**To:** Design team
**Subject:** Kick-off, twin-brush floor scrubber-dryer robot

A regional transport authority is tendering for robots that scrub and dry the hard floors of its station halls at night, because it can't fill those shifts. Offers are compared in an acceptance run in one of its halls. We plan for 300 robots a year.

**Work**
- Scrub at least 500 mm wide at up to 0.8 m/s, and leave no water behind in turns down to 1 m radius.
- Carry 72 L of clean and 45 L of dirty water.
- Work 4 hours on a charge. The stations have 24 V, 30 A chargers; their two-pole plugs have a 36 x 16 mm face and pilot contacts.

**Size and mass**
- Pass doors with 950 mm clear width.
- Fit service lifts: at most 1,200 mm long in any working position.
- At most 1,300 mm high when closed, so that staff can see over it and reach in from above.
- 150 kg without water.

**Ground**
- Climb 10 degree ramps with full tanks, and stand on them with no power.
- One person must be able to push a dead robot away on the level.

**Safety**
- At full speed it must stop before it touches a person standing in its way, and before stairs and platform edges.
- Safety functions to ISO 13849-1, performance level d.

**Environment and care**
- 5 to 40 °C, wet floors, mild detergent. Water spilt on top during filling must not reach the electrics.
- Brushes, wiping edges and the dirty-water tank are cared for daily by cleaning staff, without tools.

Processes and suppliers are open. Please come back with a layout, the loads behind it and an honest list of what falls short.

# The design

## What the ramp and the water ask for

I reckon with 162 kg dry, 70 kg of clean water and 45 kg of dirty: 277 kg. A 10° ramp pulls back with 277 × 9.81 × sin 10° = 472 N. Brushes, squeegee and rolling take about 110 N more (estimate). On two 250 mm wheels that makes about 36 N m each.

The 117 kg of water that the brief asks for would put 1,150 N on the frame. Two 30 × 30 × 2 rails, 610 long, carry it at 575 × 610 / 8 = 44 N m each, or 24 MPa, which leaves room for door sills.

## Stacking water, battery and brushes

| Choice | Taken | Alternative, and why it loses |
|---|---|---|
| Drive | Two driven wheels, one castor at the nose | One driven, steered nose wheel: it alone would need 73 N m on the ramp |
| Tanks | Dirty tank in a step of the clean tank, above it | Dirty tank below: its hatch and debris basket would lie under the clean water |
| Brushes | Two 278 mm discs level with each other | Staggered to overlap by 20: the deck grows by 109, and the robot to about 1,192 at full squeegee swing, only 8 under the limit |
| Deck guide | Parallel links, 180 long | One pivoted arm of that length: 15 mm of bristle wear tilts the deck 4.8°, or 23 mm across a disc |
| Squeegee | Trails freely about a pin | Fixed beam: in a 1 m turn its middle moves 13.5° off the heading and pushes water out at one end |

The battery lies low between the wheels and the castor, with the clean tank on a shelf above it. The hatch and filler open at the top. Fan, tank hold-down and lidar share a deck over the tanks.

## Wheels, brushes and lifts

| Axis | Needs | Has |
|---|---|---|
| Each wheel | 7 N m on the level, 36 on the ramp | 30 rated, 90 peak |
| Each brush | 98 N × 0.5 friction × 0.104 m = 5.1 N m | 7.5 N m at 190 rpm |
| Deck lift | 200 N | 750 N |
| Squeegee lift | about 80 N | 750 N |

The ramp exceeds the motors' rating, so it may last only about a minute. To stand there, the power-off brakes must hold 472 × 0.125 / 2 = 30 N m a wheel, which the motors' maker has yet to confirm. A freewheel lever on each gearbox lets one person push it by the rear handle.

Each axle runs in two 6005 bearings, 33 apart between centres, with the wheel 30 outside the outer one. If the castor lifts, a wheel carries 1,360 N and the outer bearing 1,360 × 63 / 33 = 2,600 N, well under its static rating of about 6.5 kN.

The deck presses with its own 20 kg. Its actuator's pin runs in slots, so the lowered deck floats 25 down and 15 up. Raised by 50, it lets a disc drop off its magnets and slide out under the skirt.

## A squeegee that follows and gives way

The beam hangs on two stacked arms behind a vertical pin 90 ahead of the axle. It swings 18° each way, and in a 1 m turn it settles at about 14°. One degree past the stop it would meet a tyre. A fibre rope lifts it: at work the rope hangs slack and leaves the beam free, which a rigid rod would not. As the beam rises, a tapered gate narrows its swing to 11°.

Two knobs hold the beam in open forks under disc springs. If an end catches, it should slip out at 120 to 180 N. Wing nuts hold the blades, whose holes lie at mid-height, so each blade has four edges to wear. Thumb screws in threaded end walls hold the rubber flap at each end. Their heads lie 3 mm inside the end rollers; with a beam 5 longer at each end they would stand 2 past them and catch on door frames.

## Air, water and spills

The fan draws up to 100 mbar. On the dirty tank's 504 × 453 floor that is about 2,300 N, so three hollow columns tie floor to roof. The exhaust hose runs down through the middle one.

The hatch stands in a well that drains over the nose. A rubber collar, sponge strips and a drip strip close the gaps. The dirty-water hoses run beyond a bent partition on the electronics plate.

## Stopping for people and edges

A safety scanner in the nose slows the robot to 0.2 m/s at 900 mm and stops it at 500. From 0.8 m/s I estimate 265 mm to stop on a wet floor. Two floor sensors look ahead for edges; four cliff sensors look straight down. A two-channel safety controller drops two contactors, the drive torque and the brakes' supply.

## Materials and processes at 300 a year

| Pieces | Material | Process, and what it asks |
|---|---|---|
| Frame | S235 tube and sheet | Sawn, laser-cut, welded, powder coated; slotted shims take up stray at the top deck |
| Axles, hubs | C45 | Turned, zinc plated; bearing seats ground |
| Bearing housings | Aluminium 6061-T6 | Turned, anodised |
| Brush deck, links | S235, 4 and 8 mm | Laser-cut; link eyes reamed |
| Squeegee beam | Aluminium A356 | Sand-cast; 6 mm walls, 1.2° draft |
| Blades, their straps | Natural rubber 3 mm; 304 steel 1.5 mm | Cut flat, then curved |
| Rollers, swing gate | Acetal | Turned; laser-cut |
| Tanks, lid | HDPE, 6 and 4 mm | Rotationally moulded; 4 mm play a side on the shelf |
| Covers, side bands, console | ABS 3 mm | Vacuum formed, routed |
| Lidar base, rear camera housing | ABS | Injection moulded; bosses, ribs and draft |
| Electronics plate | Aluminium 5052-H32, 5 mm | Laser-cut, bent |
| Debris basket | 304 steel, 1 mm | Laser-cut, bent |

Forming and rotational moulding suit these large shells at this volume. The covers have 8 mm holes round M6 screws: over the rear cover's 687 mm screw pitch, ABS grows about 1 mm more than steel in 20 K.

Gear motors, wheels, castor, brushes, actuators, fan, pump, battery, sensors and safety controller are bought.

## Leads and hoses

The battery feeds a 100 A fuse, an isolator and the contactors through 16 mm² leads. Wheel, brush and fan motors at rated load draw 2 × 27 + 2 × 13.5 + 16 = 97 A, which with 3 A of electronics fills the fuse; at work the robot draws 920 / 24 = 38 A. Computer and safety controller are fed ahead of the contactors and stay awake after a stop. The harness runs in clips along the left rail, with slack to the deck. The 38 mm suction hose stretches from 160 to 260 below its guide as the squeegee moves.

## Assembly and service

1. Weld and coat the frame; fit wheels, castor and battery.
2. Hang the brush deck on its links.
3. Seat both tanks and hold them down with the top deck and its foam pads.
4. Fit squeegee linkage, water train and electronics.
5. Fit sensors, console, lid, handle and covers.
6. Hang the squeegee and push on the brushes.

In service the battery slides out to the right. The dirty tank empties through a hose at the rear, and its basket lifts out by a handle.

## Check against the brief

- **Scrub width 500:** met, 558 overall. A 2 mm strip lies between the unloaded discs; whether the bristles spread over it is to be tested.
- **0.8 m/s:** met; 61 rpm at the wheel, and a motor's 350 W at 30 N m allow 111.
- **Dry 1 m turns:** the swing suffices, 14° of 18°; pickup to be tested.
- **72 L clean:** missed, 70 L. The dirty tank must grow 35 taller and stand 10 higher: the clean one then gains 10 under it, over 0.2 m², and 45 in front, over 0.06 m². That is 4.7 L, enough for the 2 L or so by which moulded tanks stray, and the robot becomes about 1,207 high.
- **45 L dirty:** the tank holds 45, but the full switch trips at about 40, so missed in use. It needs emptying before the clean water runs out. The same 35 over 0.2 m² adds 7 L, if the switch and the drain hose's end rise too.
- **4 hours:** missed by the sum. Brushes at 5.1 N m take 2 × 13.5 × 24 × 5.1 / 7.5 = 440 W, wheels 160, fan 250 and electronics 70; 24 V × 120 Ah / 920 W = 3.1 h, with no reserve for ageing; to be tested. The battery needs 4 × 920 / 24 = 153 Ah, about 7 kg more. For ageing, planetary gears must replace the brushes' worms: at about 70% efficiency with the motor, instead of 46, the brushes take 440 × 46 / 70 = 290 W, which leaves a sixth in reserve; the gears' room on the deck has to be worked out.
- **Chargers:** plug and current met: the socket has the 36 × 16 mm face and bears 50 A, the battery's charge port 40, against 30; its pilot bars driving. Whether the chargers' end voltage suits the battery's 29.2 V must be asked of the buyer.
- **950 door:** met, 840 over the squeegee's end rollers when straight, and about 804 at full swing, though one end then stands 475 from the robot's middle, so its route must run straight through doors.
- **1,200 long:** met, 1,029 straight and about 1,083 at full swing. The rear scanner may add no more than the 117 left.
- **1,300 high:** met, about 1,162 over the console's crest, and 1,207 with the taller tanks.
- **150 kg:** missed, about 162 by estimate, 171 with the larger battery (7) and with the taller tanks and rear scanner (about 2). An aluminium frame and top deck must save the 21: they weigh about 38 in steel and 13 in aluminium of the same thickness, which leaves 4 for thicker walls. Their welds and mass have to be worked out.
- **10° ramp:** torque met for a minute, or 48 m at 0.8 m/s; the buyer must say whether any ramp is longer. With the weight centred under the tanks, the tyres carry 54% of it and need a grip of 0.40. Nose-down, with the weight about 500 up (estimate), they carry 36% and need 0.48 just to stand; the speed from which the robot can still stop there has to be worked out. Wet grip, brake holding and crossing a slope are to be tested.
- **Pushing by hand:** provided for; force to be tested with the deck down, as a dead robot can't lift it and its still brushes drag with 196 × 0.5 = 98 N.
- **People and edges:** missed as long as the front scanner can't switch its fields and none watches the rear; stopping distances to be tested. The bumper leaves 40 mm to stop in: too little at 0.8 m/s, but enough at 0.2, which takes about 30 and would overrun a bumper that leaves 25. The front scanner has only two fields and can't switch them. One that can must watch the squeegee's full swing, and narrow to just over its 840 only at 0.2 m/s and straight ahead, to let the robot through doors, so that it stops before it touches anyone. The rear has no contact edge, so reverse is held to 0.2 m/s. The console hides the view behind from the lidar. The safety controller bars reverse until a second safety scanner watches the rear; its place has to be worked out. For edges ahead the reach suffices on the level: the floor sensors look up to 1,000 beyond the castor, against 265 to stop.
- **Performance level d:** the controller is rated for it; the whole chain is to be assessed.
- **5 to 40 °C, wet floors, spills:** to be tested, as is detergent on the ABS, polycarbonate and rubber pieces.
- **Care without tools:** met for brushes, blades and dirty tank, and by thumb screws for the two rubber flaps at the squeegee's ends, where lock nuts would need a spanner.

## What comes next

The model that follows has none of these changes yet. Both points hold up its release.

1. Place the rear scanner, choose the front one, set both scanners' fields, and test them and the bumper.
2. Choose the brushes' gears, fit battery and tanks into the new frame, and weigh the robot.

design.py (build123d, millimetres) builds the pieces and their assembly, and ends with product, the parts list, where each made piece names the folder of its shop programs. Its other words: bodies: what moves as one, the first standing still; joins: how the copies of a body hold; joints: a tree, each at 0 in the pose drawn; stops: copies that meet at the end of a range; loops: pins that close a linkage; couples: gears, screws, belts and cables; rolls: how it runs on the floor; cables: drawn only; order: each copy with the way it comes from, and how far; show: about six seconds of the product at work; along: threaded on before the wire is fixed; carries: the load of its use; yearly: how many are made in a year; spec: the ratings, loads, sizes and flows of such a product; drives: what moves each axis; tools: tool points with their payload. Part 1 of 6:

FILE: design.py
"""Twin-brush floor scrubber-dryer robot. x to its right, y forward, z up; the origin is on the floor under the drive axle."""
import functools
import math
from bisect import bisect

from build123d import *


SIDES = (-1, 1)
LOW, HIGH = (Align.CENTER, Align.CENTER, Align.MIN), (Align.CENTER, Align.CENTER, Align.MAX)
UP, DOWN, AHEAD, BACK, RIGHT, LEFT = (0, 0, 1), (0, 0, -1), (0, 1, 0), (0, -1, 0), (1, 0, 0), (-1, 0, 0)
CLEAR = {3: 3.4, 4: 4.5, 5: 5.5, 6: 6.6, 8: 9}  # ISO 273 clearance holes
PITCH = {3: 0.5, 4: 0.7, 5: 0.8, 6: 1, 8: 1.25, 10: 1}
CAP_HEAD = {3: (5.5, 2.5), 4: (7, 3), 6: (10, 5), 8: (13, 6)}  # ISO 4762: head, key
BUTTON_HEAD = {4: (7.6, 2.2, 2.5), 5: (9.5, 2.75, 3), 6: (10.5, 3.3, 4)}  # ISO 7380: head, height, key
NUT = {4: (7, 5), 5: (8, 6.2), 6: (10, 7), 8: (13, 9.2)}  # ISO 10511: across flats, height
WASHER = (6.4, 12, 1.6)  # ISO 7089 M6
WIDE_WASHER = (8.4, 24, 2)  # ISO 7093 M8
SPRING_WASHER = (8.1, 14.8, 2)  # DIN 127 B, M8
SHOULDER = {8: (6, 4.6, 11, 13, 5.5, 4), 12: (10, 7.9, 16, 18, 8, 6)}  # ISO 7379: thread, neck, its length, head, its height, key
RIVET_NUT = (7, 10, 1, 12.3, 5.5)  # M5: body, head, its height, depth to the end of the thread, thread
CLINCH_NUT = (11, 4, 8.7, 0.9)  # M6: body, its height, shank, its length
FIT = 0.03  # off a shaft that slides in
PRESS = 0.01  # interference of the bearing seats
PUSH_FIT = 0.08  # interference of plastic parts that a hand pushes home
BREAK = 0.5  # lead-in chamfers
EDGE_BREAK = 0.3  # on cut edges that a hand meets


def sin(a):
    return math.sin(math.radians(a))


def cos(a):
    return math.cos(math.radians(a))


def tan(a):
    return math.tan(math.radians(a))


# ---- Skin. Hull rows: height, half width, tail, nose, fullness of the tail
HULL = [(140, 271, -210, 679, 4.2), (260, 286, -219, 688, 3.9), (430, 295, -225, 692, 3.8), (700, 285, -227, 683, 4.1),
        (900, 270, -226, 669, 4.8), (1050, 256, -222, 652, 5.4), (1200, 239, -215, 628, 5.6)]
WAIST_Y = 330
NOSE_FULLNESS = 4
# Roof rows: place along the robot, height in the middle
ROOF = [(-260, 1094, 5), (-120, 1103, 9), (-30, 1111, 14), (35, 1133, 30), (100, 1160, 48), (170, 1158, 48), (280, 1127, 42),
        (380, 1086, 34), (480, 1040, 30), (580, 1010, 30), (700, 994, 30)]
SHOULDER_X = 250
SHOULDER_R = 22
SKIN = 3  # formed wall
BOND = 0.1  # glue line between a band and its cover
UNDER = 4  # the console's depth under the covers' faces
LAP = 0.3  # more room where the rear cover laps over the bands
RIM_Y = -225  # the seam between console and side bands falls toward the nose
RIM_Z = 1062
RIM_SLOPE = 8.5
CONSOLE_LEAN = 10  # its back leans in, to come off the tool
CONSOLE_LEAN_Z = 1040
COVER_HOLE = 8  # round an M6 screw: the covers grow with heat, and the welded frame strays
DIMPLE_R = 9
DIMPLE_DRAFT = 19
DIMPLE_FOOT = 3
DIMPLE_EDGE = 5
REAR_EDGE_Y = -135
REAR_LOW = 230
REAR_TOP = 1080
REAR_CORNER = 62
VENT_W = 138
VENT_H = 19
VENT_BAR = 21
VENT_Z = 1014
VENT_PITCH = 35.5
VENT_R = 4
LAMP_X = 153
LAMP_Z = 286
LAMP_SEAT_Y = -201
LAMP_SPLAY = 18
LAMP_D = 34
LAMP_HOLE = 22.5
CHARGE_W = 36  # face of a 50 A two-pole battery connector
CHARGE_H = 16
CHARGE_Z = 288
CHARGE_Y = -214  # the socket stands on the frame, behind the slot
CHARGE_L = 40
CHARGE_SCREWS = [(s * 9.5, CHARGE_Y + 26) for s in SIDES]
POD_W = 190
POD_H = 126
POD_Z = 798
POD_OUT = 58
POD_WALL = 2.5
POD_SCREW = (150, 70)
POD_CAMERA_Z = 764
POD_Y = -227.5 - LAP
MOULD_DRAFT = 1.5
DRAIN_NOTCH = [(206, 978), (206, 846), (229, 846), (229, 478)]
FRONT_EDGE_Y = 535
FRONT_LOW = 172
FRONT_TOP = 970
FRONT_ARCH = 12
FRONT_HALF = 262
FRONT_STEP_Z = 430
SLOT_W = 480
SLOT_TAPER = 7
SLOT_LOW = 200
SLOT_TOP = 277
# Side outlines: y, z, corner radius
PANEL = [(-85, 322, 45), (110, 292, 300), (490, 204, 30), (490, 420, 30), (520, 460, 30), (520, 972, 40), (60, 1042, 120), (-85, 1000, 40)]
BAND = [(-146, 244, 8), (-80, 262, 60), (120, 262, 300), (500, 173, 100), (560, 173, 8), (560, 380, 20), (628, 420, 20), (628, 520, 100), (566, 900, 100)]
BAND_WINDOW = [(-60, 345, 30), (112, 317, 300), (465, 236, 20), (465, 400, 12), (512, 470, 12), (495, 500, 12), (495, 920, 30), (-60, 1003, 30)]
BAND_NOTCH_Y = -94
# The corners of each side shell have flats on the inside, in one plane, to lie on for trimming: x, lean, splay
COVER_FOOT = (271, 1.2, 0.7)
BAND_FOOT = (230, 0, 1.5)

# ---- Frame of square tube
TUBE = 30
TUBE_WALL = 2
TUBE_R = 3
RAIL_X = 205
REAR_Y = -75
FRONT_Y = 565
END_BAR_Z = 90
BASE_Z = 205
SHELF_Z = 440
REAR_POST_TOP = 1055
FRONT_POST_TOP = 950
INNER_X = RAIL_X - TUBE / 2
OUTER_X = RAIL_X + TUBE / 2
TAIL_FACE = REAR_Y - TUBE / 2
NOSE_FACE = FRONT_Y + TUBE / 2
PILLAR_D = 14  # welded pillars, tapped M6
PILLAR_THREAD = 14
BOSS = 10
SHORT_PILLAR = 33
SIDE_PILLAR = 61
PILLAR = 69
LONG_PILLAR = 77
REAR_SCREWS = [(-210, 1022, LONG_PILLAR), (210, 1022, LONG_PILLAR), (-210, 680, PILLAR), (-210, 335, PILLAR), (210, 335, PILLAR)]
NOSE_T = 5
NOSE_REAR_Y = 500
NOSE_HALF = 258
NOSE_Y = 682
NOSE_BOW = 22
NOSE_CORNER = 115
BUMPER_OUT = 60  # it gives way by 40 once it has switched; from 0.2 m/s the robot stops in 30
BUMPER_GRIP = 10
BUMPER_LOW = 138
BUMPER_TOP = 170
PLATE_T = 4
PLATE_Y = -87
POWER_PLATE = [(90, 141, 4), (INNER_X, 141, 0), (INNER_X, SHELF_Z - TUBE / 2, 4), (50, SHELF_Z - TUBE / 2, 0), (50, 255, 10), (90, 225, 10)]
FEED_HOLE = (171, 412)  # for the battery's lead
GROMMET = (10, 16, 20, 2)  # bore, hole, flange, its thickness
WATER_PLATE = [(-INNER_X, 195, 0), (-70, 195, 10), (-70, SHELF_Z - TUBE / 2, 0), (-INNER_X, SHELF_Z - TUBE / 2, 4)]
SOCKET_ARM = [(-104, PLATE_Y, 0), (-104, -125, 20), (-26, CHARGE_Y + 6, 10), (20, CHARGE_Y + 6, 4), (20, CHARGE_Y + CHARGE_L, 4), (-12, CHARGE_Y + CHARGE_L, 20), (-72, -112, 20), (-72, PLATE_Y, 0)]
HOOD_X = (40, 83, 188)  # edge of its wing, left and right edge
HOOD_Y = PLATE_Y - SIDE_PILLAR
HOOD_Z = (245, 297, 458)  # lower edge, top of its wing, and the roof's front edge
HOOD_FRONT = -80
HOOD_FALL = 6
HOOD_T = 2
HOOD_SCREWS = [(140, z) for z in (284, 410)]
GUIDE_AT = (58, 272)  # a P-clip on the hood leads the suction hose past the charging socket
GUIDE_LEAN = 24

WHEEL_D = 250
WHEEL_W = 60
WHEEL_X = 255
RIM_D = 200
WHEEL_WEB = 6
AXLE_Z = WHEEL_D / 2
DRIVE_PLATE_T = 8
DRIVE_FACE = INNER_X - DRIVE_PLATE_T
GEAR_W = 84
GEAR_NOSE = 40.5
GEAR_BACK = 51
GEAR_BELLY = 70.8
GEAR_NECK = 92
DRIVE_MOTOR_D = 82
DRIVE_MOTOR_Y = 29
DRIVE_MOTOR_END = 230
DRIVE_BRAKE_END = 272
DRIVE_END = 290
OUTPUT_D = 35
DRIVE_BOLT_R = 35.5
DRIVE_X = DRIVE_FACE - GEAR_W / 2
GEAR_SPIGOT = 4
RELEASE_D = 10  # stem of the freewheel lever on each gearbox
RELEASE_SEAT = 12
RELEASE_OUT = 54
RELEASE_L = 32
GEAR_WHEEL = (62, 20)
SHAFT_D = 20  # DIN 6885 keys on 20 mm shafts
KEY = 6
KEY_DEPTH = 3.5
HUB_KEY_DEPTH = 2.8
BRUSH_KEY_L = 18
WHEEL_KEY_L = 28
DRIVE_KEY_L = 50
BEARING_BORE = 25  # 6005, sealed both sides
BEARING_D = 47
BEARING_W = 12
BEARING_RING = 32
SEAL_D = 40
SEAL_W = 7
BEARING_X = (186, 219)
# The outer rings slide in an H7 bore, and a wave washer presses them against the gearbox's spigot: 65 to 115 N over the 0.5 either way by which plate and spigot stray
WAVE_WASHER = (39.2, 46.6, 0.6)  # bore, outside, sheet; 3.9 high when free
WAVE_ROOM = 2.2
SPRING_BITE = 0.2  # spring washers are drawn so far into each face that they press
COLLAR_D = 30
HOUSING_PILOT = 53
HOUSING_FLANGE = 86
HOUSING_FLANGE_T = 8
HOUSING_D = 57
HOUSING_END = 243
HUB_X = 245
HUB_FLANGE = 100
HUB_FLANGE_T = 12
HUB_PILOT = 44
HUB_L = 32
WHEEL_BOLT_R = 38
AXLE_START = 102
DRIVE_KEY_X = 142
END_THREAD = 22
END_WASHER_D = 30
END_WASHER_T = 1.5
WHEEL_KEY_X = HUB_X + HUB_L / 2
AXLE_END = HUB_X + HUB_L - BREAK
# Swivel castor
CASTOR_D = 125  # wheel diameter
CASTOR_W = 37  # tread width
CASTOR_H = 155  # total height, floor to plate top
CASTOR_PL = 100  # plate length
CASTOR_PW = 85  # plate width
CASTOR_PT = 3  # plate thickness
CASTOR_HX = 80  # bolt holes apart, along the plate's length
CASTOR_HY = 60  # bolt holes apart, along its width
CASTOR_HOLE = 9  # bolt hole
CASTOR_OFF = 38  # axle behind the swivel axis
CASTOR_HUB = 44  # hub length, between the fork's legs
CASTOR_AXLE = 10  # axle bolt
CASTOR_T = 3  # fork sheet thickness
CASTOR_RACE = 64  # diameter of the swivel bearing
CASTOR_RH = 11  # height of the swivel bearing
CASTOR_HOLES = (CASTOR_HY, CASTOR_HX)
NOSE_TOP = CASTOR_H + NOSE_T

# ---- Brush deck
BRUSH_X = 140
BRUSH_Y = 295
BRUSH_D = 278
BRISTLE_H = 25
DISC_TOP = 42
GUTTER_R = 115
DECK_Z = 58
DECK_T = 4
DECK_R = 155
DECK_CORNER = 35
DECK_TOP = DECK_Z + DECK_T
RING_R = 148
RING_T = 2
RING_LOW = 30
RING_ARC = 150
SKIRT_LOW = 2
SKIRT_SCREW_Z = 43
SKIRT_SCREWS = (-62, 0, 62)
BLADE_T = 3
STRAP_T = 1.5
WORM_HALF = 42
WORM_OFFSET = 52
WORM_H = 100
BRUSH_MOTOR_D = 101
BRUSH_MOTOR_L = 170
WORM_BOLTS = 60
WORM_PILOT = 50
BRUSH_HUB_LOW = 30
BRUSH_HUB_L = 25
BRUSH_HUB_FLANGE = 80
BRUSH_HUB_FLANGE_T = 8
BRUSH_HUB_PILOT = 40
DRIVE_PIN_R = 30
MAGNET = (12, 3)
LIFT_Y = 420
LIFT_PIN_Z = 117
LIFT_FLOAT = 40
LIFT_SLOT = 10.4
LIFT_SPAN = 40
LUG_X = 12.5
LUG_T = 4
LUG_W = 28
DECK_LIFT = 50
LINK_L = 180
LINK_W = 26
LINK_T = 8
# Each link turns on a sleeve that an M8 screw clamps to its ear: the joint opens at 33 N m, and the drives' peak push on one corner of the deck gives 14
SLEEVE_D = 14
SLEEVE_L = 10
LINK_BUSH_D = 16
LINK_BUSH_FLANGE = 22
LINK_Y = 480
LINK_PITCH = 38
EAR_X = 192
EAR_T = 8
EAR_W = 36
EAR_FOOT = 20
LINK_DROOP = math.degrees(math.asin(DECK_LIFT / LINK_L))  # the links lie level when the deck is up
DECK_PIVOT_Y = LINK_Y - LINK_L * cos(LINK_DROOP)
DECK_PIVOT_Z = [DECK_TOP + EAR_FOOT, DECK_TOP + EAR_FOOT + LINK_PITCH]
LINK_Z = [z + DECK_LIFT for z in DECK_PIVOT_Z]
# A guard rides on the deck outside each pair of links. It laps the side rail at every height, too closely for a finger
GUARD_T = 2
GUARD_X = OUTER_X + 4
GUARD_Y = 330
GUARD_L = 270
GUARD_H = 156
GUARD_FOOT = (22, 110)
GUARD_SCREWS = [(14, s * 40) for s in SIDES]
PIVOT_D = 8
BUSH_D = 10
BUSH_L = 9.5
BUSH_FLANGE = 1
BUSH_FLANGE_D = 15
PIVOT_HOLE = 8.1
PIVOT_PLAY = 0.25
DECK_ROLLER_D = 60
DECK_ROLLER_AT = (268, 423)
ROLLER_HUB = 15.6
NOZZLE_THREAD = 10
NOZZLE_JET = 1.2
RAM_SHUT = 180
RAM_STROKE = 75  # 50 to lift the deck, and 25 to follow 15 of bristle wear, 3 of bend and a dip in the floor
RAM_PIN = PIVOT_HOLE
RAM_EYE = 20
RAM_TUBE = 33
RAM_MOTOR = 38
RAM_OFFSET = 38
RAM_CAN = 58
RAM_GEAR = 30
LIFT_TOP_Z = LIFT_PIN_Z + RAM_SHUT + DECK_LIFT
CHANNEL_W = 30
CHANNEL_H = 35
CHANNEL_T = 4
CHANNEL_PIN = 23

# ---- Squeegee
BEAM_CENTRE_Y = 555
BEAM_R = 815
BEAM_W = 40
BEAM_ARC = 30.4  # the heads of the flaps' thumb screws stay inside the end rollers
BEAM_LOW = 22
BEAM_TOP = 55
BEAM_WALL = 6
BEAM_ROOF = 7
BEAM_MID = BEAM_R - BEAM_W / 2
CAST_DRAFT = 1.2
BLADE_SQUEEZE = 0.6
BOSS_TOP = 66
PAD_TOP = 60
BEAM_BOSS_D = 34
KNOB_X = 130
# Each knob seats on a sleeve, and two disc springs press the carrier's fork with 570 N however hard it is turned.
# The beam so slips out of its forks at 120 to 180 N on an end roller; the rock pivot bears 280
KNOB_SLEEVE_D = 12
KNOB_SLEEVE_L = 10
KNOB_STUD = 25
DISC_SPRING = (12.2, 25, 0.7)  # bore, outside, sheet
ROLLER_X = 372
TRAIL_X = 220
SPIGOT_D = 38
SPIGOT_BORE = 30
SPIGOT_TOP = 82
REAR_STRAP_LOW = 14
FRONT_STRAP_LOW = 20
STRAP_TOP = 54
BLADE_TOP = 58
# Loose pins go through straps, blades and beam, and take wing nuts in front. Their holes lie along the blades' middle, so that each blade has four edges to wear
BLADE_PIN_Z = BLADE_TOP / 2
BLADE_PINS = (-29, -22.5, -11, -3.5, 3.5, 11, 22.5, 29)  # degrees along the beam
BLADE_PIN_D = 8
BLADE_PIN_HEAD = (12, 2)
BLADE_PIN_TAIL = 10  # M5
CENTRE_HOLE = 2  # in its tail, for the tailstock
BLADE_PIN_HOLE = 8.5
BLADE_PIN_L = STRAP_T + BEAM_W + 2 * (BLADE_T - BLADE_SQUEEZE)
FLAP_SCREW_Z = 38
FLAP_SCREWS = 20
THUMB_SCREW = (16, 3.5, 10)  # DIN 653 M4: head, its height, length
FLAP_STRAP = (36, 24)
BLADE_NOTCHES = (-28, -20, -12, -4, 4, 12, 20, 28)
NOTCH_W = 6
NOTCH_H = 12
ROLLER_D = 96
ROLLER_H = 24
ROLLER_DISH = 50
TRAIL_D = 45
TRAIL_W = 30
TRAIL_Y = -264
FORK_T = 4
FORK_PLATE = 6  # an 800 N foot over one wheel gives 165 MPa
FORK_W = 40
FORK_CHEEK = (-279, -243)
FORK_SCREWS = 16
FORK_TONGUE = 34
FORK_RISE = PAD_TOP - TRAIL_D / 2
SHIM_T = 2  # under each fork; they set how far the blades bend, and more go in as these wear
SHIMS = 2
BLADE_SET = SHIMS * SHIM_T  # the blades are drawn straight; at work they bend back until the wheels carry the beam
CARRIER_T = 8
CARRIER_BEND = 12
CARRIER_BAR = 36
CARRIER_ARM = 50
UPRIGHT_W = 64
UPRIGHT_TOP = 141
KINGPIN_Y = 90
KINGPIN_D = 20
SWIVEL_D = 30
SWIVEL_BORE = 23
SWIVEL_LOW = 112
SWIVEL_TOP = 188
SWING = 18  # on the floor; one degree more, and the beam meets a tyre
ARM_L = 175
ARM_W = 19
ARM_H = 16
ARM_END = 10
ARM_DROOP = 4
ARM_Z = (135, 170)
ARM_Y = KINGPIN_Y - SWIVEL_D / 2 - CHANNEL_PIN
KNUCKLE_Y = ARM_Y - ARM_L * cos(ARM_DROOP)
KNUCKLE_Z = [z - ARM_L * sin(ARM_DROOP) for z in ARM_Z]
KNUCKLE_BACK = KNUCKLE_Y - CHANNEL_PIN
KNUCKLE_LOW = 80
KNUCKLE_TOP = 174
ROPE_ARM = 159
PITCH_THROW = 0.8  # the upper arm's rear pin is an eccentric: it tilts the blades 1.3 degrees either way, 2.6 at their tips
PITCH_JOURNAL = 10
PITCH_HEAD = (13, 6)  # across flats, height
GATE_T = 12
GATE_HALF = 116
GATE_Z = (165, 254)
GATE_WINDOW = [(69, GATE_Z[0], 3), (35, 215, 6)]
GATE_SCREWS = [(s * 102, z) for s in SIDES for z in (210, 240)]
ROCK_Z = 99
ROCK_STOP_Z = 126
ROCK_STOP_HOLE = 16.8
ROCK = 3
ROCK_D = 12
ROCK_L = 16
ROCK_BUSH_D = 16
THRUST_T = 3.9
THRUST_D = 26
UPRIGHT_Y = KNUCKLE_BACK - (ROCK_L - CARRIER_T) / 2
KING_BUSH_L = 16.5
KING_BUSH_FLANGE = 30
KING_BUSH_T = 1.5
DRIVE_PIN = (6, 14)
BUFFER_D = 20
BUFFER_H = 20
STOP_X = (KINGPIN_Y - REAR_Y) * tan(SWING) + (ARM_W + BUFFER_D) / 2 / cos(SWING)
HOSE_D = 44  # 38 mm suction and drain hose
CUFF_D = 48
CUFF_L = 32
CUFF_TOP = 90
HOIST_TRAVEL = 40
HOIST_Z = 595
HOIST_SPACER = 14
TERMINAL_L = 45
TERMINAL_T = 4
ROPE_D = 3  # braided UHMWPE
ROPE_STUD = (25, 4, 6.3, 30)  # length of its M6 thread, height of its hexagon, diameter and height of its socket

# ---- Battery, tanks and air side, all
BATTERY = (340, 244, 184)
BATTERY_Y = 212
BATTERY_SOCKET = (12, 44, 70)
BATTERY_SOCKET_AT = (128, 370)
BATTERY_PLUG_L = 30
TRAY_T = 3
TRAY_LIP = 22
HOLD_W = 40
HOLD_PLAY = 2  # a side
HOLD_T = 2
HOLD_X = 182
HOLD_Y = 180
BATTERY_PAD = (300, HOLD_W, 12)
PAD_SQUEEZE = 4
TRAY_Z = BASE_Z + TUBE / 2
SHELF_T = 1.5
SHELF_LIP = 22
TANK_PLAY = 4  # a side: the moulded tanks stray by 1% and grow with heat
TANK_W = 504  # rated 72 L of clean water and 45 L of dirty; they hold 70 and 45
TANK_REAR = -55
TANK_FRONT = 545
TANK_CORNER = 60
TANK_EDGE = 15
TANK_WALL = 6
TANK_LOW = SHELF_Z + TUBE / 2 + SHELF_T
TANK_SPLIT = 665
TANK_TOP = 902
TANK_PAD = (60, 40, 20)
TANK_PADS = [*[(s * x, y) for x, y in ((170, 20), (192, 320)) for s in SIDES], (-150, 475), (20, 475)]
TANK_STEP_Y = 405
RECOVERY_FRONT = 398
RIB_R = 40
RIB_DEPTH = 8
RIB_EDGE = 25
SIDE_RIBS = (110, 270)
FRONT_RIB = 55
FLOOR_RIBS = (-165, -80, 80, 165)
FLOOR_RIB_END = 75
COLUMN_Y = 38
COLUMN_R = 28
COLUMN_DRAFT = 2
TIE_Y = 120  # two more columns, just behind the recovery tank's neck, carry neck and floor against the vacuum
TIE_R = 22
FILL_AT = (140, 475)
FILL_D = 72
FILL_BORE = 50
FILL_TOP = 1064
NECK_ROOT = 10
FILL_EDGE = 10
NECK_EDGE = 8
HATCH_W = 300
HATCH_L = 190
HATCH_Y = 272
HATCH_CORNER = 40
HATCH_Z = 1110
HATCH_SLOPE = 9
HATCH_LAND = 22
LID_H = 26
LID_WALL = 4
LID_PLUG = 30  # it reaches down into the hatch, which gives the powder room in the mould
LID_PLUG_PLAY = 9
LID_PLUG_DRAFT = 10
LID_EDGE = 7
GASKET_H = 4
HINGE_X = 70
HINGE_W = 50
HINGE_LEAF = 4
HINGE_BARREL = 10
HATCH_FRONT = HATCH_Y + HATCH_L / 2
HINGE_OUT = 7
HINGE_Y = HATCH_FRONT + HINGE_OUT
HINGE_Z = HATCH_Z - (HINGE_Y - HATCH_Y) * tan(HATCH_SLOPE) + GASKET_H / 2 / cos(HATCH_SLOPE)
HINGE_SCREW_X = 15
HINGE_SCREW_Z = (-20, 15)
LID_OPEN = 100
INLET_X = 60
HOSE_X = 135
PIPE_D = 40
PIPE_WALL = 2
PIPE_BEND = 23
PIPE_FROM = -140
PIPE_TO = 210
PIPE_L = 120
PORT_HOLE = 50
ELBOW_Y = -175
ELBOW_DROP = 50
HOSE_TAIL = 21
DRAIN_D = 50  # a moulded spigot, its bore level with the tank's floor
DRAIN_END = -92
DRAIN_ROOT = 3
DRAIN_AT = (125, TANK_SPLIT + DRAIN_D / 2 + BREAK)
DRAIN_Y = -128
DRAIN_BEND = 30  # of the moulded elbow cuff
DRAIN_X = 221
DRAIN_LOOP_Z = 490
DRAIN_TOP = 850
DRAIN_CLIP_Z = 790
DRAIN_CUFF = (52, 46)
DRAIN_CAP = 50
OUTLET_AT = (-160, 496)
SMALL_PORT = 22
SMALL_BORE = 16
LEVEL_AT = ((140, 496), (140, 871))
BASKET_W = 100
BASKET_L = 100
BASKET_LOW = 850
BASKET_LIP = 935
BASKET_TOP = 1033
BASKET_T = 1
BASKET_EAR = (8, 70)  # reach, length
CRADLE_T = 2
CRADLE_FLANGE = (92, 24)
CRADLE_RIM = (12, 8)  # at the sides, in front
CRADLE_PLAY = 1.5
BASKET_BOLT_Z = 948
BAFFLE = (61, 80, 53)  # height of its handle, reach, drop
BAFFLE_Z = 1019
HAND_SLOT = (76, 24)
FAN_D = 145
FAN_BOLT_R = 86
HORN_AT = (48, -87, 40)  # on the fan; it points down the tanks' column
FAN_AT = (-HORN_AT[0], COLUMN_Y + HORN_AT[2], 1008)
SUCTION_PIPE = (148, 217)
SUCTION_Y = 243
SUCTION_SLEEVE = (84, 170)
CAGE_D = 72
CAGE_WALL = 2
CAGE_SLOT = 12
CAGE_SEAT = 36
CAGE_SOCKET = 18
G114 = 41.91  # ISO 228 G1 1/4
G114_PITCH = 2.309
FLOAT_D = 54
FLOAT_TRAVEL = 80
TOP_LOW = 915
TOP_T = 2.5
TOP_FLANGE = 35
TOP_BOLT_Z = 935
TOP_SLOT = 4
TOP_GAP = 2  # between each flange and the posts, for the stray of weldment, bend and coat; shims fill what is left of it
TOP_SHIM = 25
TOP_HALF = OUTER_X + TOP_GAP + TOP_T
TOP_NOSE_X = 182
TOP_NOSE_Y = 622
TOP_Z = TOP_LOW + TOP_T
FAN_H = 125
FAN_EAR_T = 4
FAN_NECK = 26
FAN_PLATE_T = 3
FAN_PLATE_Y = FAN_AT[1] + BUFFER_H + BOSS
CAGE_L = 147
GROMMET_T = 3
CAGE_Z = FAN_AT[2] - ELBOW_DROP
EXHAUST = (215, 938)
MUFFLER_Z = 200
MUFFLER_D = 68
MUFFLER_L = 48

# ---- Console, handle and sensors
SIDE_SCREWS = [(60, SHELF_Z, OUTER_X + SIDE_PILLAR), (440, SHELF_Z, OUTER_X + SIDE_PILLAR), (60, TOP_BOLT_Z, TOP_HALF + SHORT_PILLAR), (230, TOP_BOLT_Z, TOP_HALF + SHORT_PILLAR)]
FRONT_SCREWS = [(s * x, z, reach) for x, z, reach in ((RAIL_X, SHELF_Z, LONG_PILLAR), (150, TOP_LOW - TUBE / 2, PILLAR)) for s in SIDES]
CONSOLE_SCREWS = [(s * x, y, z) for x, y, z in ((155, REAR_Y, REAR_POST_TOP + SHORT_PILLAR), (155, 555, TOP_Z + LONG_PILLAR)) for s in SIDES]
HANDLE_D = 25
HANDLE_WALL = 1.5
HANDLE_R = 45
HANDLE_LOW = 962
HANDLE_BEND_Z = 1099
HANDLE_SLOPE = 5
HANDLE_REACH = 78  # it leaves a hand 40 between grip and console
HANDLE_BOLT_Z = (978, 1006)
GRIP_D = 34
HANDLE_X = OUTER_X - TUBE_WALL - HANDLE_D / 2  # its screws draw each leg against the outer wall of its post
PLUG_D = 21
PLUG_L = 60
PLUG_LOW = HANDLE_LOW - 3
ESTOP_AT = (-127, -14, 1104)
ESTOP_HOLE = 22.5
KEY_AT = (-ESTOP_AT[0], *ESTOP_AT[1:])
KEY_BARREL = 14
KEY_DEEP = 32
WELL_Z = 1068  # the hatch stands in a well that drains over the nose
WELL_SLOPE = 4
WELL_LAND = 18
WELL_RUN = 85
WELL_EDGE = 8
COLLAR_W = 12
COLLAR_T = 3
CONSOLE_GAP = 5  # round what stands in its openings
SEAL_H = 8
SEAL_SQUEEZE = 2.2  # three tenths of the sponge's width
CAMERA_SEAL = (99, 7, 18)
REAR_SEAL_H = 10
REAR_SEAL_SQUEEZE = 2.9  # over a quarter of its width
DRIP_STRIP = (7, 8)  # thickness, height
COLLAR_BITE = 0.5
SCREEN = (176, 108, 28)
SCREEN_CORNER = 6
SCREEN_Y = 46
SCREEN_Z = 1107
SCREEN_TILT = 22
SCREEN_SCREWS = (100, 75)
DASH_T = 2
DASH_W = 140
DASH_BOSS_X = 50
TURRET = (200, 110)
TURRET_Y = 565
TURRET_TOP = 1036
TURRET_SCREWS = (150, 60)
LIDAR_D = 103
LIDAR_H = 72
LIDAR_BOLT_R = 35
TURRET_LOW = TOP_Z + PILLAR
LINER_T = 1.5
LINER_HALF = 222
LINER_Y = NOSE_FACE + BOSS
LINER_Z = 238
SCANNER_Y = 640
SONAR_X = 130
CAMERA = (90, 25, 25)
CAMERA_HOLE = 22.5
SONAR_D = 18
SCANNER_SCREW = 20
SCANNER_BASE = (95, 64, 14)
SCANNER_HEAD = (62, 52, 45)  # the window's cone: top, bottom, height
SCANNER_CAP = (44, 10)
SCANNER_MOUNT_W = 110
SCANNER_MOUNT_T = 3
# From 0.8 m/s the robot stops in 265 on a wet floor. The slot's roof falls toward the nose, and the scan with it: it is 200 high at 125 ahead of the bumper,
# 150 at 410, and 65 where the outer field ends, at 900. That field slows the robot to 0.2 m/s, and the inner one, which ends at 500, stops it
SCANNER_TILT = 10
SLOT_ROOF_Z = 280  # over the scanner
# The floor sensors look 25 degrees down, and guard the floor from 380 to 1000 ahead of the castor, against edges and feet
FLOOR_SENSOR = (50, 30, 24)
FLOOR_SENSOR_AT = [(s * 85, -13) for s in SIDES]  # on the slot's roof, from the scanner
FLOOR_SENSOR_TILT = 15
FLOOR_SENSOR_SCREW = 16
# The cliff sensors look down on the tyres' tracks and the castor's way round a pivot, and behind the tyres. In a pivot and in reverse the robot is held to 0.2 m/s, and stops in 30
FRONT_CLIFFS = [(s * 233, 528) for s in SIDES]
CLIFF_TAB = (28, 32)  # on each rear post
CLIFF_TAB_Z = 272
REAR_CLIFFS = [(s * RAIL_X, TAIL_FACE - CLIFF_TAB[1] / 2) for s in SIDES]

# ---- P-clips of harness, inlet pipe and suction hose
CLIP_D = 22  # the harness's
CLIP_W = 15  # width of the steel band
CLIP_T = 1  # thickness of the band
CLIP_LINER = 1.8  # thickness of the rubber under the band
CLIP_BEND = 1.5  # inner radius of the upper leg's bend
CLIP_HOLE = 6.4  # screw hole
CLIP_OUT = 8  # from the bundle to the screw
CLIP_END = 7.5  # from the screw to the legs' end
CLIP_RUBBER = {CLIP_D: (7.85, 296), PIPE_D: (12.3, 310), HOSE_D: (13, 311)}  # its straight run on the lower leg, and how far it goes round the loop
CLIP_WIDE = 17.4  # width over the rubber
CLIP_WALL = CLIP_LINER + CLIP_T
CLIP_LEGS = 2 * CLIP_T + 0.2
INLET_Z = REAR_POST_TOP - TUBE - BOSS - CLIP_WALL - PIPE_D / 2  # the inlet pipe hangs in a clip under the top cross tube

# ---- Emergency stop button
STOP_D = 22  # threaded body in the hole
STOP_COLLAR = 29.5  # collar diameter
STOP_COLLAR_H = 11  # collar height
STOP_HEAD = 40  # mushroom head diameter
STOP_HEAD_H = 19  # head height
STOP_RISE = 39  # head's top above the panel, without a key
STOP_TRAVEL = 5  # travel to the latch
STOP_KEY_D = 0  # lock barrel in the head, 0 for twist release
STOP_PANEL = 2  # panel thickness that it is drawn for
STOP_MAX_PANEL = 5  # thickest panel
STOP_NUT = 29  # fixing ring diameter
STOP_NUT_H = 6  # fixing ring height
STOP_DEEP = 47  # depth behind the panel's front, without solder tabs
STOP_BLOCK_W = 10  # width of one contact block
STOP_BLOCK_L = 38  # length of the contact blocks
STOP_BLOCKS = 2  # contact blocks side by side
STOP_SCREW = 5.5  # head of a terminal screw, turned from behind (0: solder tabs)
STOP_TERM_W = 0  # solder tab's width (0: screw terminals)
STOP_TERM_T = 0  # solder tab's thickness
STOP_TERM_L = 0  # solder tab's length

# ---- Electrical bay and water train behind the rear cover
BAY_T = 5
BAY_LEFT = -190
BAY_RIGHT = 100
BAY_BEND = 7.5
PARTITION = 110  # the plate's right edge is bent back to the cover; both dirty-water hoses and their joints lie beyond it
PARTITION_FOOT = (80, 464)
LEVEL_HOLE = (-74, 825)  # for the level switches' leads
BAY_BOSS_X = (-110, 70)
BAY_NOTCH = (-130, 520)
BAY_Y = TAIL_FACE - BOSS - BAY_T
BAY_LOW = SHELF_Z - TUBE / 2
BAY_TOP = REAR_POST_TOP
# Units: x, z, width, height, depth, sockets
BAY_UNITS = {"Wheel driver": (-122, 606, 110, 120, 34, 8), "Cleaning driver": (12, 690, 126, 100, 34, 10), "Fuse block": (52, 531, 44, 96, 30, 10), "Computer": (10, 860, 126, 110, 42, 10),
             "Converter": (-140, 865, 74, 64, 30, 2), "Modem": (-140, 975, 74, 50, 22, 1), "Inertial unit": (-78, 900, 26, 36, 16, 1), "Speaker": (-35, 985, 60, 60, 22, 1),
             "Safety controller": (15, 772, 112, 50, 34, 18)}
# The power units stand in two columns, stud opposite stud, 60 apart: room for a straight link with its two lugs
POWER_UNITS = {"Main fuse": (171, 348, 34, 64, 34, 2), "Isolator": (158, 228, 56, 58, 54, 2), "Contactor": (92, 278, 50, 46, 34, 2), "Second contactor": (92, 384, 50, 46, 34, 2)}
SHROUD = (24, 14)  # the cover over a unit's studs: width, depth
FUSE_STUDS = 3  # minus, unswitched plus and switched plus
UNITS = BAY_UNITS | POWER_UNITS
UNIT_EAR = 7
UNIT_EAR_T = 2
SOCKET_H = 4
SOCKET_UP = 12
BOARD = (130, 100, 1.6)
BOARD_AT = (-122, 750)
BOARD_HOLES = (120, 90)
BOARD_STAND = 8
BOARD_PLUGS = [(x, y) for y in (-36, 36) for x in (-45, -27, -9, 9, 27, 45)]
WATER_Y = -126
PUMP_X = -135
PUMP_Z = 270
PUMP_D = 56
PUMP_H = 78
PUMP_FOOT = 35
TAP_Z = 212
TAP_INLET = 26
TAP_BORE = 12
OUTLET_DROP = 26
TAP_STUB = 17
PUSH_IN_D = 18
FILTER_HEAD = 30
BOWL_D = 44
BOWL_H = 64
FILTER_INLET = 45
VALVE_H = 34
NIPPLE = 10
G38 = 16.662  # ISO 228 G3/8
G38_PITCH = 1.337
PAD = (160, 112, 10)
PAD_Z = 978


def at(x, y, z, up=UP, along=None):
    """A place whose z axis is up and whose x axis is along."""
    return Location(Plane((x, y, z), x_dir=along or (AHEAD if abs(up[0]) > 0.99 else RIGHT), z_dir=up))


def steps(first, last, count):
    return [first + (last - first) * k / count for k in range(count + 1)]


def grid(pitches):
    return [(a * pitches[0] / 2, b * pitches[1] / 2) for b in SIDES for a in SIDES]


def ring_of(radius, count, start=0):
    return [(radius * cos(start + 360 * k / count), radius * sin(start + 360 * k / count)) for k in range(count)]


def outline(corners, plane=Plane.XY):
    """A face through corners (u, v) or (u, v, radius)."""
    with BuildSketch() as sketch:
        with BuildLine():
            Polyline(*[c[:2] for c in corners], close=True)
        make_face()
        for c in corners:
            if len(c) > 2 and c[2]:
                fillet(sketch.vertices().sort_by_distance((c[0], c[1], 0))[0], c[2])
    face = sketch.face()
    return plane * (face if face.normal_at().Z > 0 else -face)


def turned(profile):
    """A body of revolution about z through (radius, height) corners."""
    with BuildPart() as body:
        revolve(outline(profile, Plane.XZ), Axis.Z)
    return body.part


def folded(line, thickness, plane, radius=None):
    """The section of a bent sheet. It lies to the left of the line, and its inside radius is one thickness unless given."""
    points = [Vector(*p) for p in line]
    ways = [(b - a).normalized() for a, b in zip(points, points[1:])]
    near, far, inside = [], [], radius or thickness
    for p, a, b in zip(points, [ways[0], *ways], [*ways, ways[-1]]):
        q, turn = p + Vector(-a.Y - b.Y, a.X + b.X) * (thickness / (1 + a.dot(b))), a.cross(b).Z
        near.append((p.X, p.Y, inside + thickness if turn > 1e-6 else inside * (turn < -1e-6)))
        far.append((q.X, q.Y, inside + thickness if turn < -1e-6 else inside * (turn > 1e-6)))
    return outline(near + far[::-1], plane)


def edges_broken(sheet, thickness):
    """A sheet piece too long for the tumbler: its outline is brushed to a chamfer on both faces."""
    with BuildPart() as piece:
        add(sheet)
        cut = piece.faces().filter_by(lambda face: any(abs(edge.length - thickness) < 1e-3 for edge in face.edges()))
        rim = [edge for face in piece.faces() - cut for edge in face.outer_wire().edges()]
        chamfer([edge for edge in cut.edges() if edge in rim], EDGE_BREAK)
    return piece.part


def drilled(places, diameter, depth=None):
    """Takes holes out of the piece being built, along the z axis of each place: depth long into the work, or through a wall either way."""
    with Locations(*places):
        Cylinder(diameter / 2, depth or 2 * TUBE + 10, align=HIGH if depth else Align.CENTER, mode=Mode.SUBTRACT)


def tapped(d, depth):
    """A blind tapped hole down from z = 0, with the drill's run-out under it."""
    core, floor = (d - PITCH[d]) / 2, depth + 3 * PITCH[d]
    return turned([(0, 0), (d / 2, 0), (d / 2, -depth), (core, -depth), (core, -floor), (0, -floor - core / tan(59))])


def rounded(width, length, radius, plane=Plane.XY):
    return outline([(a * width / 2, b * length / 2, radius) for a, b in ((-1, -1), (1, -1), (1, 1), (-1, 1))], plane)


def ring(bore, outside, height):
    return turned([(bore / 2, 0), (outside / 2, 0), (outside / 2, height), (bore / 2, height)])


def rod(place, diameter, length, mode=Mode.ADD):
    """Adds a cylinder to the piece being built, standing on the place."""
    with Locations(place):
        Cylinder(diameter / 2, length, align=LOW, mode=mode)


def block(low, high, mode=Mode.ADD):
    """Adds a box between two corners to the piece being built."""
    with Locations(tuple((a + b) / 2 for a, b in zip(low, high))):
        Box(*(abs(b - a) for a, b in zip(low, high)), mode=mode)


def hexagon(across, low=0):
    return outline(ring_of(across / 2 / cos(30), 6), Plane.XY.offset(low))

# ======== Skin

def blend(rows, s):
    """The row at s, on a smooth curve through the given rows."""
    k = min(max(bisect([r[0] for r in rows], s) - 1, 0), len(rows) - 2)
    span = rows[k + 1][0] - rows[k][0]
    t = (s - rows[k][0]) / span

    def rate(i, c):
        a, b = rows[max(i - 1, 0)], rows[min(i + 1, len(rows) - 1)]
        return (b[c] - a[c]) / (b[0] - a[0]) * span
    return [(1 - t) ** 2 * ((1 + 2 * t) * rows[k][c] + t * rate(k, c)) + t * t * ((3 - 2 * t) * rows[k + 1][c] + (t - 1) * rate(k + 1, c)) for c in range(1, len(rows[0]))]


def hull_point(z, turn, lean=0):
    half, tail, nose, fullness = blend(HULL, z)
    tail += (z - CONSOLE_LEAN_Z) * tan(lean)
    reach, n = (nose - WAIST_Y, NOSE_FULLNESS) if sin(turn) > 0 else (WAIST_Y - tail, fullness)
    r = (abs(cos(turn) / half) ** n + abs(sin(turn) / reach) ** n) ** (-1 / n)
    return Vector(r * cos(turn), WAIST_Y + r * sin(turn), z)


def roof_point(y, x):
    top, fall = blend(ROOF, y)
    return Vector(x, y, top - fall * (0.45 * (x / SHOULDER_X) ** 2 + 0.55 * (x / SHOULDER_X) ** 4))


def rib(surface, station, places, inset, axis):
    """Points of one section of a surface, moved within that section so that they lie inset under it."""
    points = []
    for t in places:
        normal = (surface(station + 1, t) - surface(station - 1, t)).cross(surface(station, t + 0.1) - surface(station, t - 0.1)).normalized()
        within = normal - Vector(axis) * normal.dot(Vector(axis))
        points.append(surface(station, t) + within * (inset / within.dot(within)))
    return points


@functools.cache
def hull(start, end, inset, low, high, lean=0):
    """The body's shape between two bearings (0 is the right side, 90 the nose) and two heights."""
    wires = []
    for z in steps(low, high, max(round((high - low) / 110), 3)):
        points = rib(functools.partial(hull_point, lean=lean), z, steps(start, end, 90 if end - start == 360 else 30), inset, UP)
        if end - start == 360:
            wires.append(Wire([Edge.make_spline(points[:-1], periodic=True, parameters=list(range(len(points))))]))
        else:
            wires.append(Wire([Edge.make_spline(points, parameters=list(range(len(points)))), Edge.make_line(points[-1], points[0])]))
    return Solid.make_loft(wires)


@functools.cache
def roof(inset):
    wires = []
    for y in steps(ROOF[0][0], ROOF[-1][0], 24):
        points = rib(roof_point, y, steps(-290, 290, 10), inset, AHEAD)
        feet = [points[-1], Vector(points[-1].X, y, 880), Vector(points[0].X, y, 880), points[0]]
        wires.append(Wire([Edge.make_spline(points, parameters=list(range(11))), *(Edge.make_line(a, b) for a, b in zip(feet, feet[1:]))]))
    return Solid.make_loft(wires)


def dimpled(shape, seats, inset):
    """Sinks flat seats (place, radius) into a form and rounds their rims."""
    with BuildPart() as form:
        add(shape)
        for place, radius in seats:
            floor = radius + inset * tan(45 - DIMPLE_DRAFT / 2)
            add(turned([(0, -inset), (floor, -inset, DIMPLE_FOOT + inset), (floor + (50 + inset) * tan(DIMPLE_DRAFT), 50), (0, 50)]).moved(place), mode=Mode.SUBTRACT)
        fillet([edge for face in form.faces().filter_by(GeomType.BSPLINE) for wire in face.inner_wires() for edge in wire.edges()], DIMPLE_EDGE - inset)
    return form.part


REAR_SEATS = [at(x, TAIL_FACE - reach - SKIN, z, BACK) for x, z, reach in REAR_SCREWS]
LAMP_SEATS = [at(s * LAMP_X, LAMP_SEAT_Y, LAMP_Z, (s * sin(LAMP_SPLAY), -cos(LAMP_SPLAY), 0), (cos(LAMP_SPLAY), s * sin(LAMP_SPLAY), 0)) for s in SIDES]
FRONT_SEATS = [at(x, NOSE_FACE + reach + SKIN, z, AHEAD) for x, z, reach in FRONT_SCREWS]
SIDE_SEATS = {s: [at(s * (x + SKIN), y, z, (s, 0, 0)) for y, z, x in SIDE_SCREWS] for s in SIDES}
CONSOLE_SEATS = [at(x, y, z + SKIN) for x, y, z in CONSOLE_SCREWS]
POD_HOLES = [*[(at(x, POD_Y, POD_Z + z, BACK), CLEAR[4]) for x, z in grid(POD_SCREW)],  # under the pod
             *[(at(s * CAMERA_HOLE, POD_Y, POD_CAMERA_Z, BACK), CLEAR[3] if s else 16) for s in (-1, 0, 1)]]
RIM = Location((0, RIM_Y, RIM_Z), (-RIM_SLOPE, 0, 0))
WELL = Location((0, HATCH_Y, WELL_Z), (-WELL_SLOPE, 0, 0))
SWITCH_SEATS = [at(*ESTOP_AT), at(*KEY_AT)]


@functools.cache
def rear_form(inset):
    return dimpled(hull(236, 304, inset - LAP, 200, 1110), [(p, DIMPLE_R) for p in REAR_SEATS] + [(p, LAMP_D / 2 + DIMPLE_FOOT) for p in LAMP_SEATS], inset)

def rear_outline():
    wide, narrow = 270, 150
    with BuildSketch() as face:
        add(outline([(-wide, REAR_TOP), (-wide, REAR_LOW + 150), (-narrow - REAR_CORNER, REAR_LOW, REAR_CORNER), (narrow + REAR_CORNER, REAR_LOW, REAR_CORNER), (wide, REAR_LOW + 150),
                     (wide, DRAIN_NOTCH[-1][1]), *[(x, z, 9) for x, z in DRAIN_NOTCH[::-1]], (wide, DRAIN_NOTCH[0][1]), (wide, REAR_TOP)]))
        with Locations((0, VENT_Z)):
            RectangleRounded(VENT_W, VENT_H, VENT_R, mode=Mode.SUBTRACT)
        with Locations((0, VENT_Z - 1.5 * VENT_PITCH)):
            with GridLocations((VENT_W + VENT_BAR) / 2, VENT_PITCH, 2, 2):
                RectangleRounded((VENT_W - VENT_BAR) / 2, VENT_H, VENT_R, mode=Mode.SUBTRACT)
        with Locations((0, CHARGE_Z)):
            RectangleRounded(CHARGE_W + 4, CHARGE_H + 3, VENT_R, mode=Mode.SUBTRACT)
    return face.face()


def make_rear_cover():
    with BuildPart() as cover:
        add(rear_form(0))
        add(rear_form(SKIN), mode=Mode.SUBTRACT)
        extrude(Plane.XZ.offset(-REAR_EDGE_Y) * rear_outline(), 120, dir=BACK, mode=Mode.INTERSECT)
        drilled(REAR_SEATS, COVER_HOLE, 2 * SKIN)
        drilled(LAMP_SEATS, LAMP_HOLE, 2 * SKIN)
        for place, d in POD_HOLES:
            drilled([place], d)
    return cover.part


@functools.cache
def front_form(inset):
    return dimpled(hull(30, 150, inset, 145, 1005), [(p, DIMPLE_R) for p in FRONT_SEATS], inset)


def front_arch(grown=0):
    """The disc whose rim is the front cover's top edge."""
    radius = FRONT_HALF ** 2 / (2 * FRONT_ARCH)
    return Face(Wire.make_circle(radius + grown, Plane((0, FRONT_TOP - radius, 0))))


def front_outline():
    wide, step = 310, FRONT_STEP_Z
    with BuildSketch() as face:
        add(outline([(-wide, FRONT_LOW), (wide, FRONT_LOW), (wide, step - 40), (FRONT_HALF, step, 20), (FRONT_HALF, FRONT_TOP + 10), (-FRONT_HALF, FRONT_TOP + 10), (-FRONT_HALF, step, 20), (-wide, step - 40)]))
        add(front_arch(), mode=Mode.INTERSECT)
        half, foot = SLOT_W / 2, SLOT_W / 2 - SLOT_TAPER
        add(outline([(-foot, SLOT_LOW, 9), (foot, SLOT_LOW, 9), (half, SLOT_TOP, 9), (-half, SLOT_TOP, 9)]), mode=Mode.SUBTRACT)
    return face.face()


def make_front_cover():
    with BuildPart() as cover:
        add(front_form(0))
        add(front_form(SKIN), mode=Mode.SUBTRACT)
        extrude(Plane.XZ.offset(-FRONT_EDGE_Y) * front_outline(), 200, dir=AHEAD, mode=Mode.INTERSECT)
        drilled(FRONT_SEATS, COVER_HOLE, 2 * SKIN)
    return cover.part


def side_place(foot, side=1):
    x, lean, splay = foot
    return Location((side * x, 0, 0), (0, -side * lean, -side * splay))


def cover_seats(side):
    return [side_place(COVER_FOOT, side).inverse() * p for p in SIDE_SEATS[side]]


@functools.cache
def side_form(inset):
    return dimpled(hull(-66, 52, inset, 145, 1080), [(p, DIMPLE_R) for p in SIDE_SEATS[1]], inset).moved(side_place(COVER_FOOT).inverse())


@functools.cache
def make_right_cover():
    with BuildPart() as cover:
        add(side_form(0))
        add(side_form(SKIN), mode=Mode.SUBTRACT)
        extrude(outline(PANEL, Plane.YZ), 80, dir=RIGHT, mode=Mode.INTERSECT)
        drilled(cover_seats(1), COVER_HOLE, 2 * SKIN)
    return cover.part


def make_left_cover():
    with BuildPart() as cover:
        mirror(make_right_cover(), about=Plane.YZ)
    return cover.part


def band_form(inset):
    return hull(-74, 66, SKIN + BOND + inset, 145, 1080).moved(side_place(BAND_FOOT).inverse())


def band_outline(side):
    """The right band is cut back where the drain hose comes out."""
    top = [(y, RIM_Z - 1.5 - (y - RIM_Y) * tan(RIM_SLOPE), 8) for y in (BAND[-1][0], BAND[0][0])]
    high, low = DRAIN_NOTCH[0][1], DRAIN_NOTCH[-1][1] - 50
    notch = [(BAND[0][0], high, 4), (BAND_NOTCH_Y, high, 9), (BAND_NOTCH_Y, low, 9), (BAND[0][0], low, 4)] * (side > 0)
    with BuildSketch() as face:
        add(outline(BAND + top + notch))
        add(outline(BAND_WINDOW), mode=Mode.SUBTRACT)
    return face.face()


def side_band(side):
    with BuildPart() as band:
        add(band_form(0))
        add(band_form(SKIN), mode=Mode.SUBTRACT)
        extrude(Plane.YZ * band_outline(side), 120, dir=RIGHT, mode=Mode.INTERSECT)
        if side < 0:
            mirror(about=Plane.YZ, mode=Mode.REPLACE)
    return band.part


def make_left_band():
    return side_band(-1)


def make_right_band():
    return side_band(1)


def hatch_well(inset):
    land = WELL_LAND + inset * tan(45 - DIMPLE_DRAFT / 2)
    with BuildPart() as well:
        floor = Pos(0, WELL_RUN / 2, -inset) * rounded(HATCH_W + 2 * land, HATCH_L + WELL_RUN + 2 * land, HATCH_CORNER + land)
        extrude(floor, 110 + inset, dir=UP, taper=-DIMPLE_DRAFT)
        fillet(well.faces().sort_by(Axis.Z)[0].edges(), DIMPLE_FOOT + inset)
    return well.part.moved(WELL)


def console_wall(inset):
    return hull(90, 450, UNDER + inset, 890, 1200, CONSOLE_LEAN)


@functools.cache
def console_form(inset):
    """In the console's own coordinates: its rim lies on z = 0."""
    with BuildPart() as form:
        add(console_wall(inset))
        add(roof(inset), mode=Mode.INTERSECT)
        fillet(form.faces().sort_by(Axis.Z)[-1].edges(), SHOULDER_R - inset)
    seats = [(p, DIMPLE_R) for p in CONSOLE_SEATS] + [(p, 18) for p in SWITCH_SEATS]
    with BuildPart() as sunk:
        add(dimpled(form.part, seats, inset))
        add(hatch_well(inset), mode=Mode.SUBTRACT)
        fillet([e for e in sharp_edges(sunk.part) if e.center().Z > WELL_Z - 40 and abs(e.center().X) < RAIL_X], WELL_EDGE - inset)
    return sunk.part.moved(RIM.inverse())


def shelled(outer, inner):
    """The wall between two forms that stand on the same flat foot."""
    feet = [form.faces().filter_by(GeomType.PLANE).sort_by(SortBy.AREA)[-1] for form in (outer, inner)]
    skins = [face for form, foot in zip((outer, inner), feet) for face in form.faces() if not face.is_same(foot)]
    return Solid(Shell([*skins, Face(feet[0].outer_wire(), [feet[1].outer_wire()])]))


def console_openings(grown=0):
    """Seen square to the rim: hatch, screen, turret, filler neck and the handle's legs."""
    def on_roof(x, y):
        return tuple((RIM.inverse() * Location(roof_point(y, x) - Vector(0, 0, SKIN / 2))).position)[:2]

    def in_well(x, y):
        return tuple((RIM.inverse() * WELL * Pos(x, y, -SKIN / 2)).position)[:2]

    def window(seen, half, rear, front, radius):
        gap = CONSOLE_GAP + grown
        return outline([(*seen(s * (half + gap), y), radius + gap) for s, y in ((-1, rear - gap), (1, rear - gap), (1, front + gap), (-1, front + gap))])

    def hole(x, y, radius):
        return Face(Wire.make_circle(radius + grown, Plane(on_roof(x, y))))
    tilt = Rot(SCREEN_TILT, 0, 0)
    rear, front = [SCREEN_Y + (tilt * Pos(0, s * SCREEN[1] / 2, z)).position.Y for s, z in ((-1, SCREEN[2]), (1, SCREEN[2] - 10))]
    return {"hatch": window(in_well, HATCH_W / 2, -HATCH_L / 2, HATCH_L / 2, HATCH_CORNER), "screen": window(on_roof, SCREEN[0] / 2, rear + 1, front - 1, SCREEN_CORNER),
            "turret": window(on_roof, TURRET[0] / 2, TURRET_Y - TURRET[1] / 2, TURRET_Y + TURRET[1] / 2, TURRET_CORNER), "filler": hole(*FILL_AT, FILL_D / 2 + CONSOLE_GAP),
            **{f"{hand} leg": hole(s * RAIL_X, REAR_Y, HANDLE_D / 2 + 2.5) for hand, s in zip(("left", "right"), SIDES)}}


def make_console():
    with BuildPart() as console:
        add(shelled(console_form(0), console_form(SKIN)))
        Box(700, 2200, 300, align=LOW, mode=Mode.INTERSECT)
        extrude(list(console_openings().values()), 200, dir=UP, mode=Mode.SUBTRACT)
        drilled([RIM.inverse() * p for p in CONSOLE_SEATS], COVER_HOLE, 2 * SKIN)
        drilled([RIM.inverse() * p for p in SWITCH_SEATS], ESTOP_HOLE, 2 * SKIN)
    return console.part


def make_hatch_collar():
    """It is bonded to the well's floor, and its lip wipes the tank's neck at whatever height that stands.."""
    with BuildPart() as collar:
        extrude(rounded(HATCH_W + 2 * COLLAR_W, HATCH_L + 2 * COLLAR_W, HATCH_CORNER + COLLAR_W), COLLAR_T)
        extrude(rounded(HATCH_W - 2 * COLLAR_BITE, HATCH_L - 2 * COLLAR_BITE, HATCH_CORNER - COLLAR_BITE), COLLAR_T, mode=Mode.SUBTRACT)
    return collar.part


def console_seal(opening, foot, draft=0):
    """Sponge strip pressed into the gap between the console and what stands in the opening, flush with the roof.."""
    with BuildPart() as seal:
        extrude(RIM * console_openings(BOND)[opening], 200, dir=Plane(RIM).z_dir)
        add(roof(0), mode=Mode.INTERSECT)
        add(roof(SEAL_H), mode=Mode.SUBTRACT)
        extrude(foot, 200, taper=draft, mode=Mode.SUBTRACT)
    return seal.part
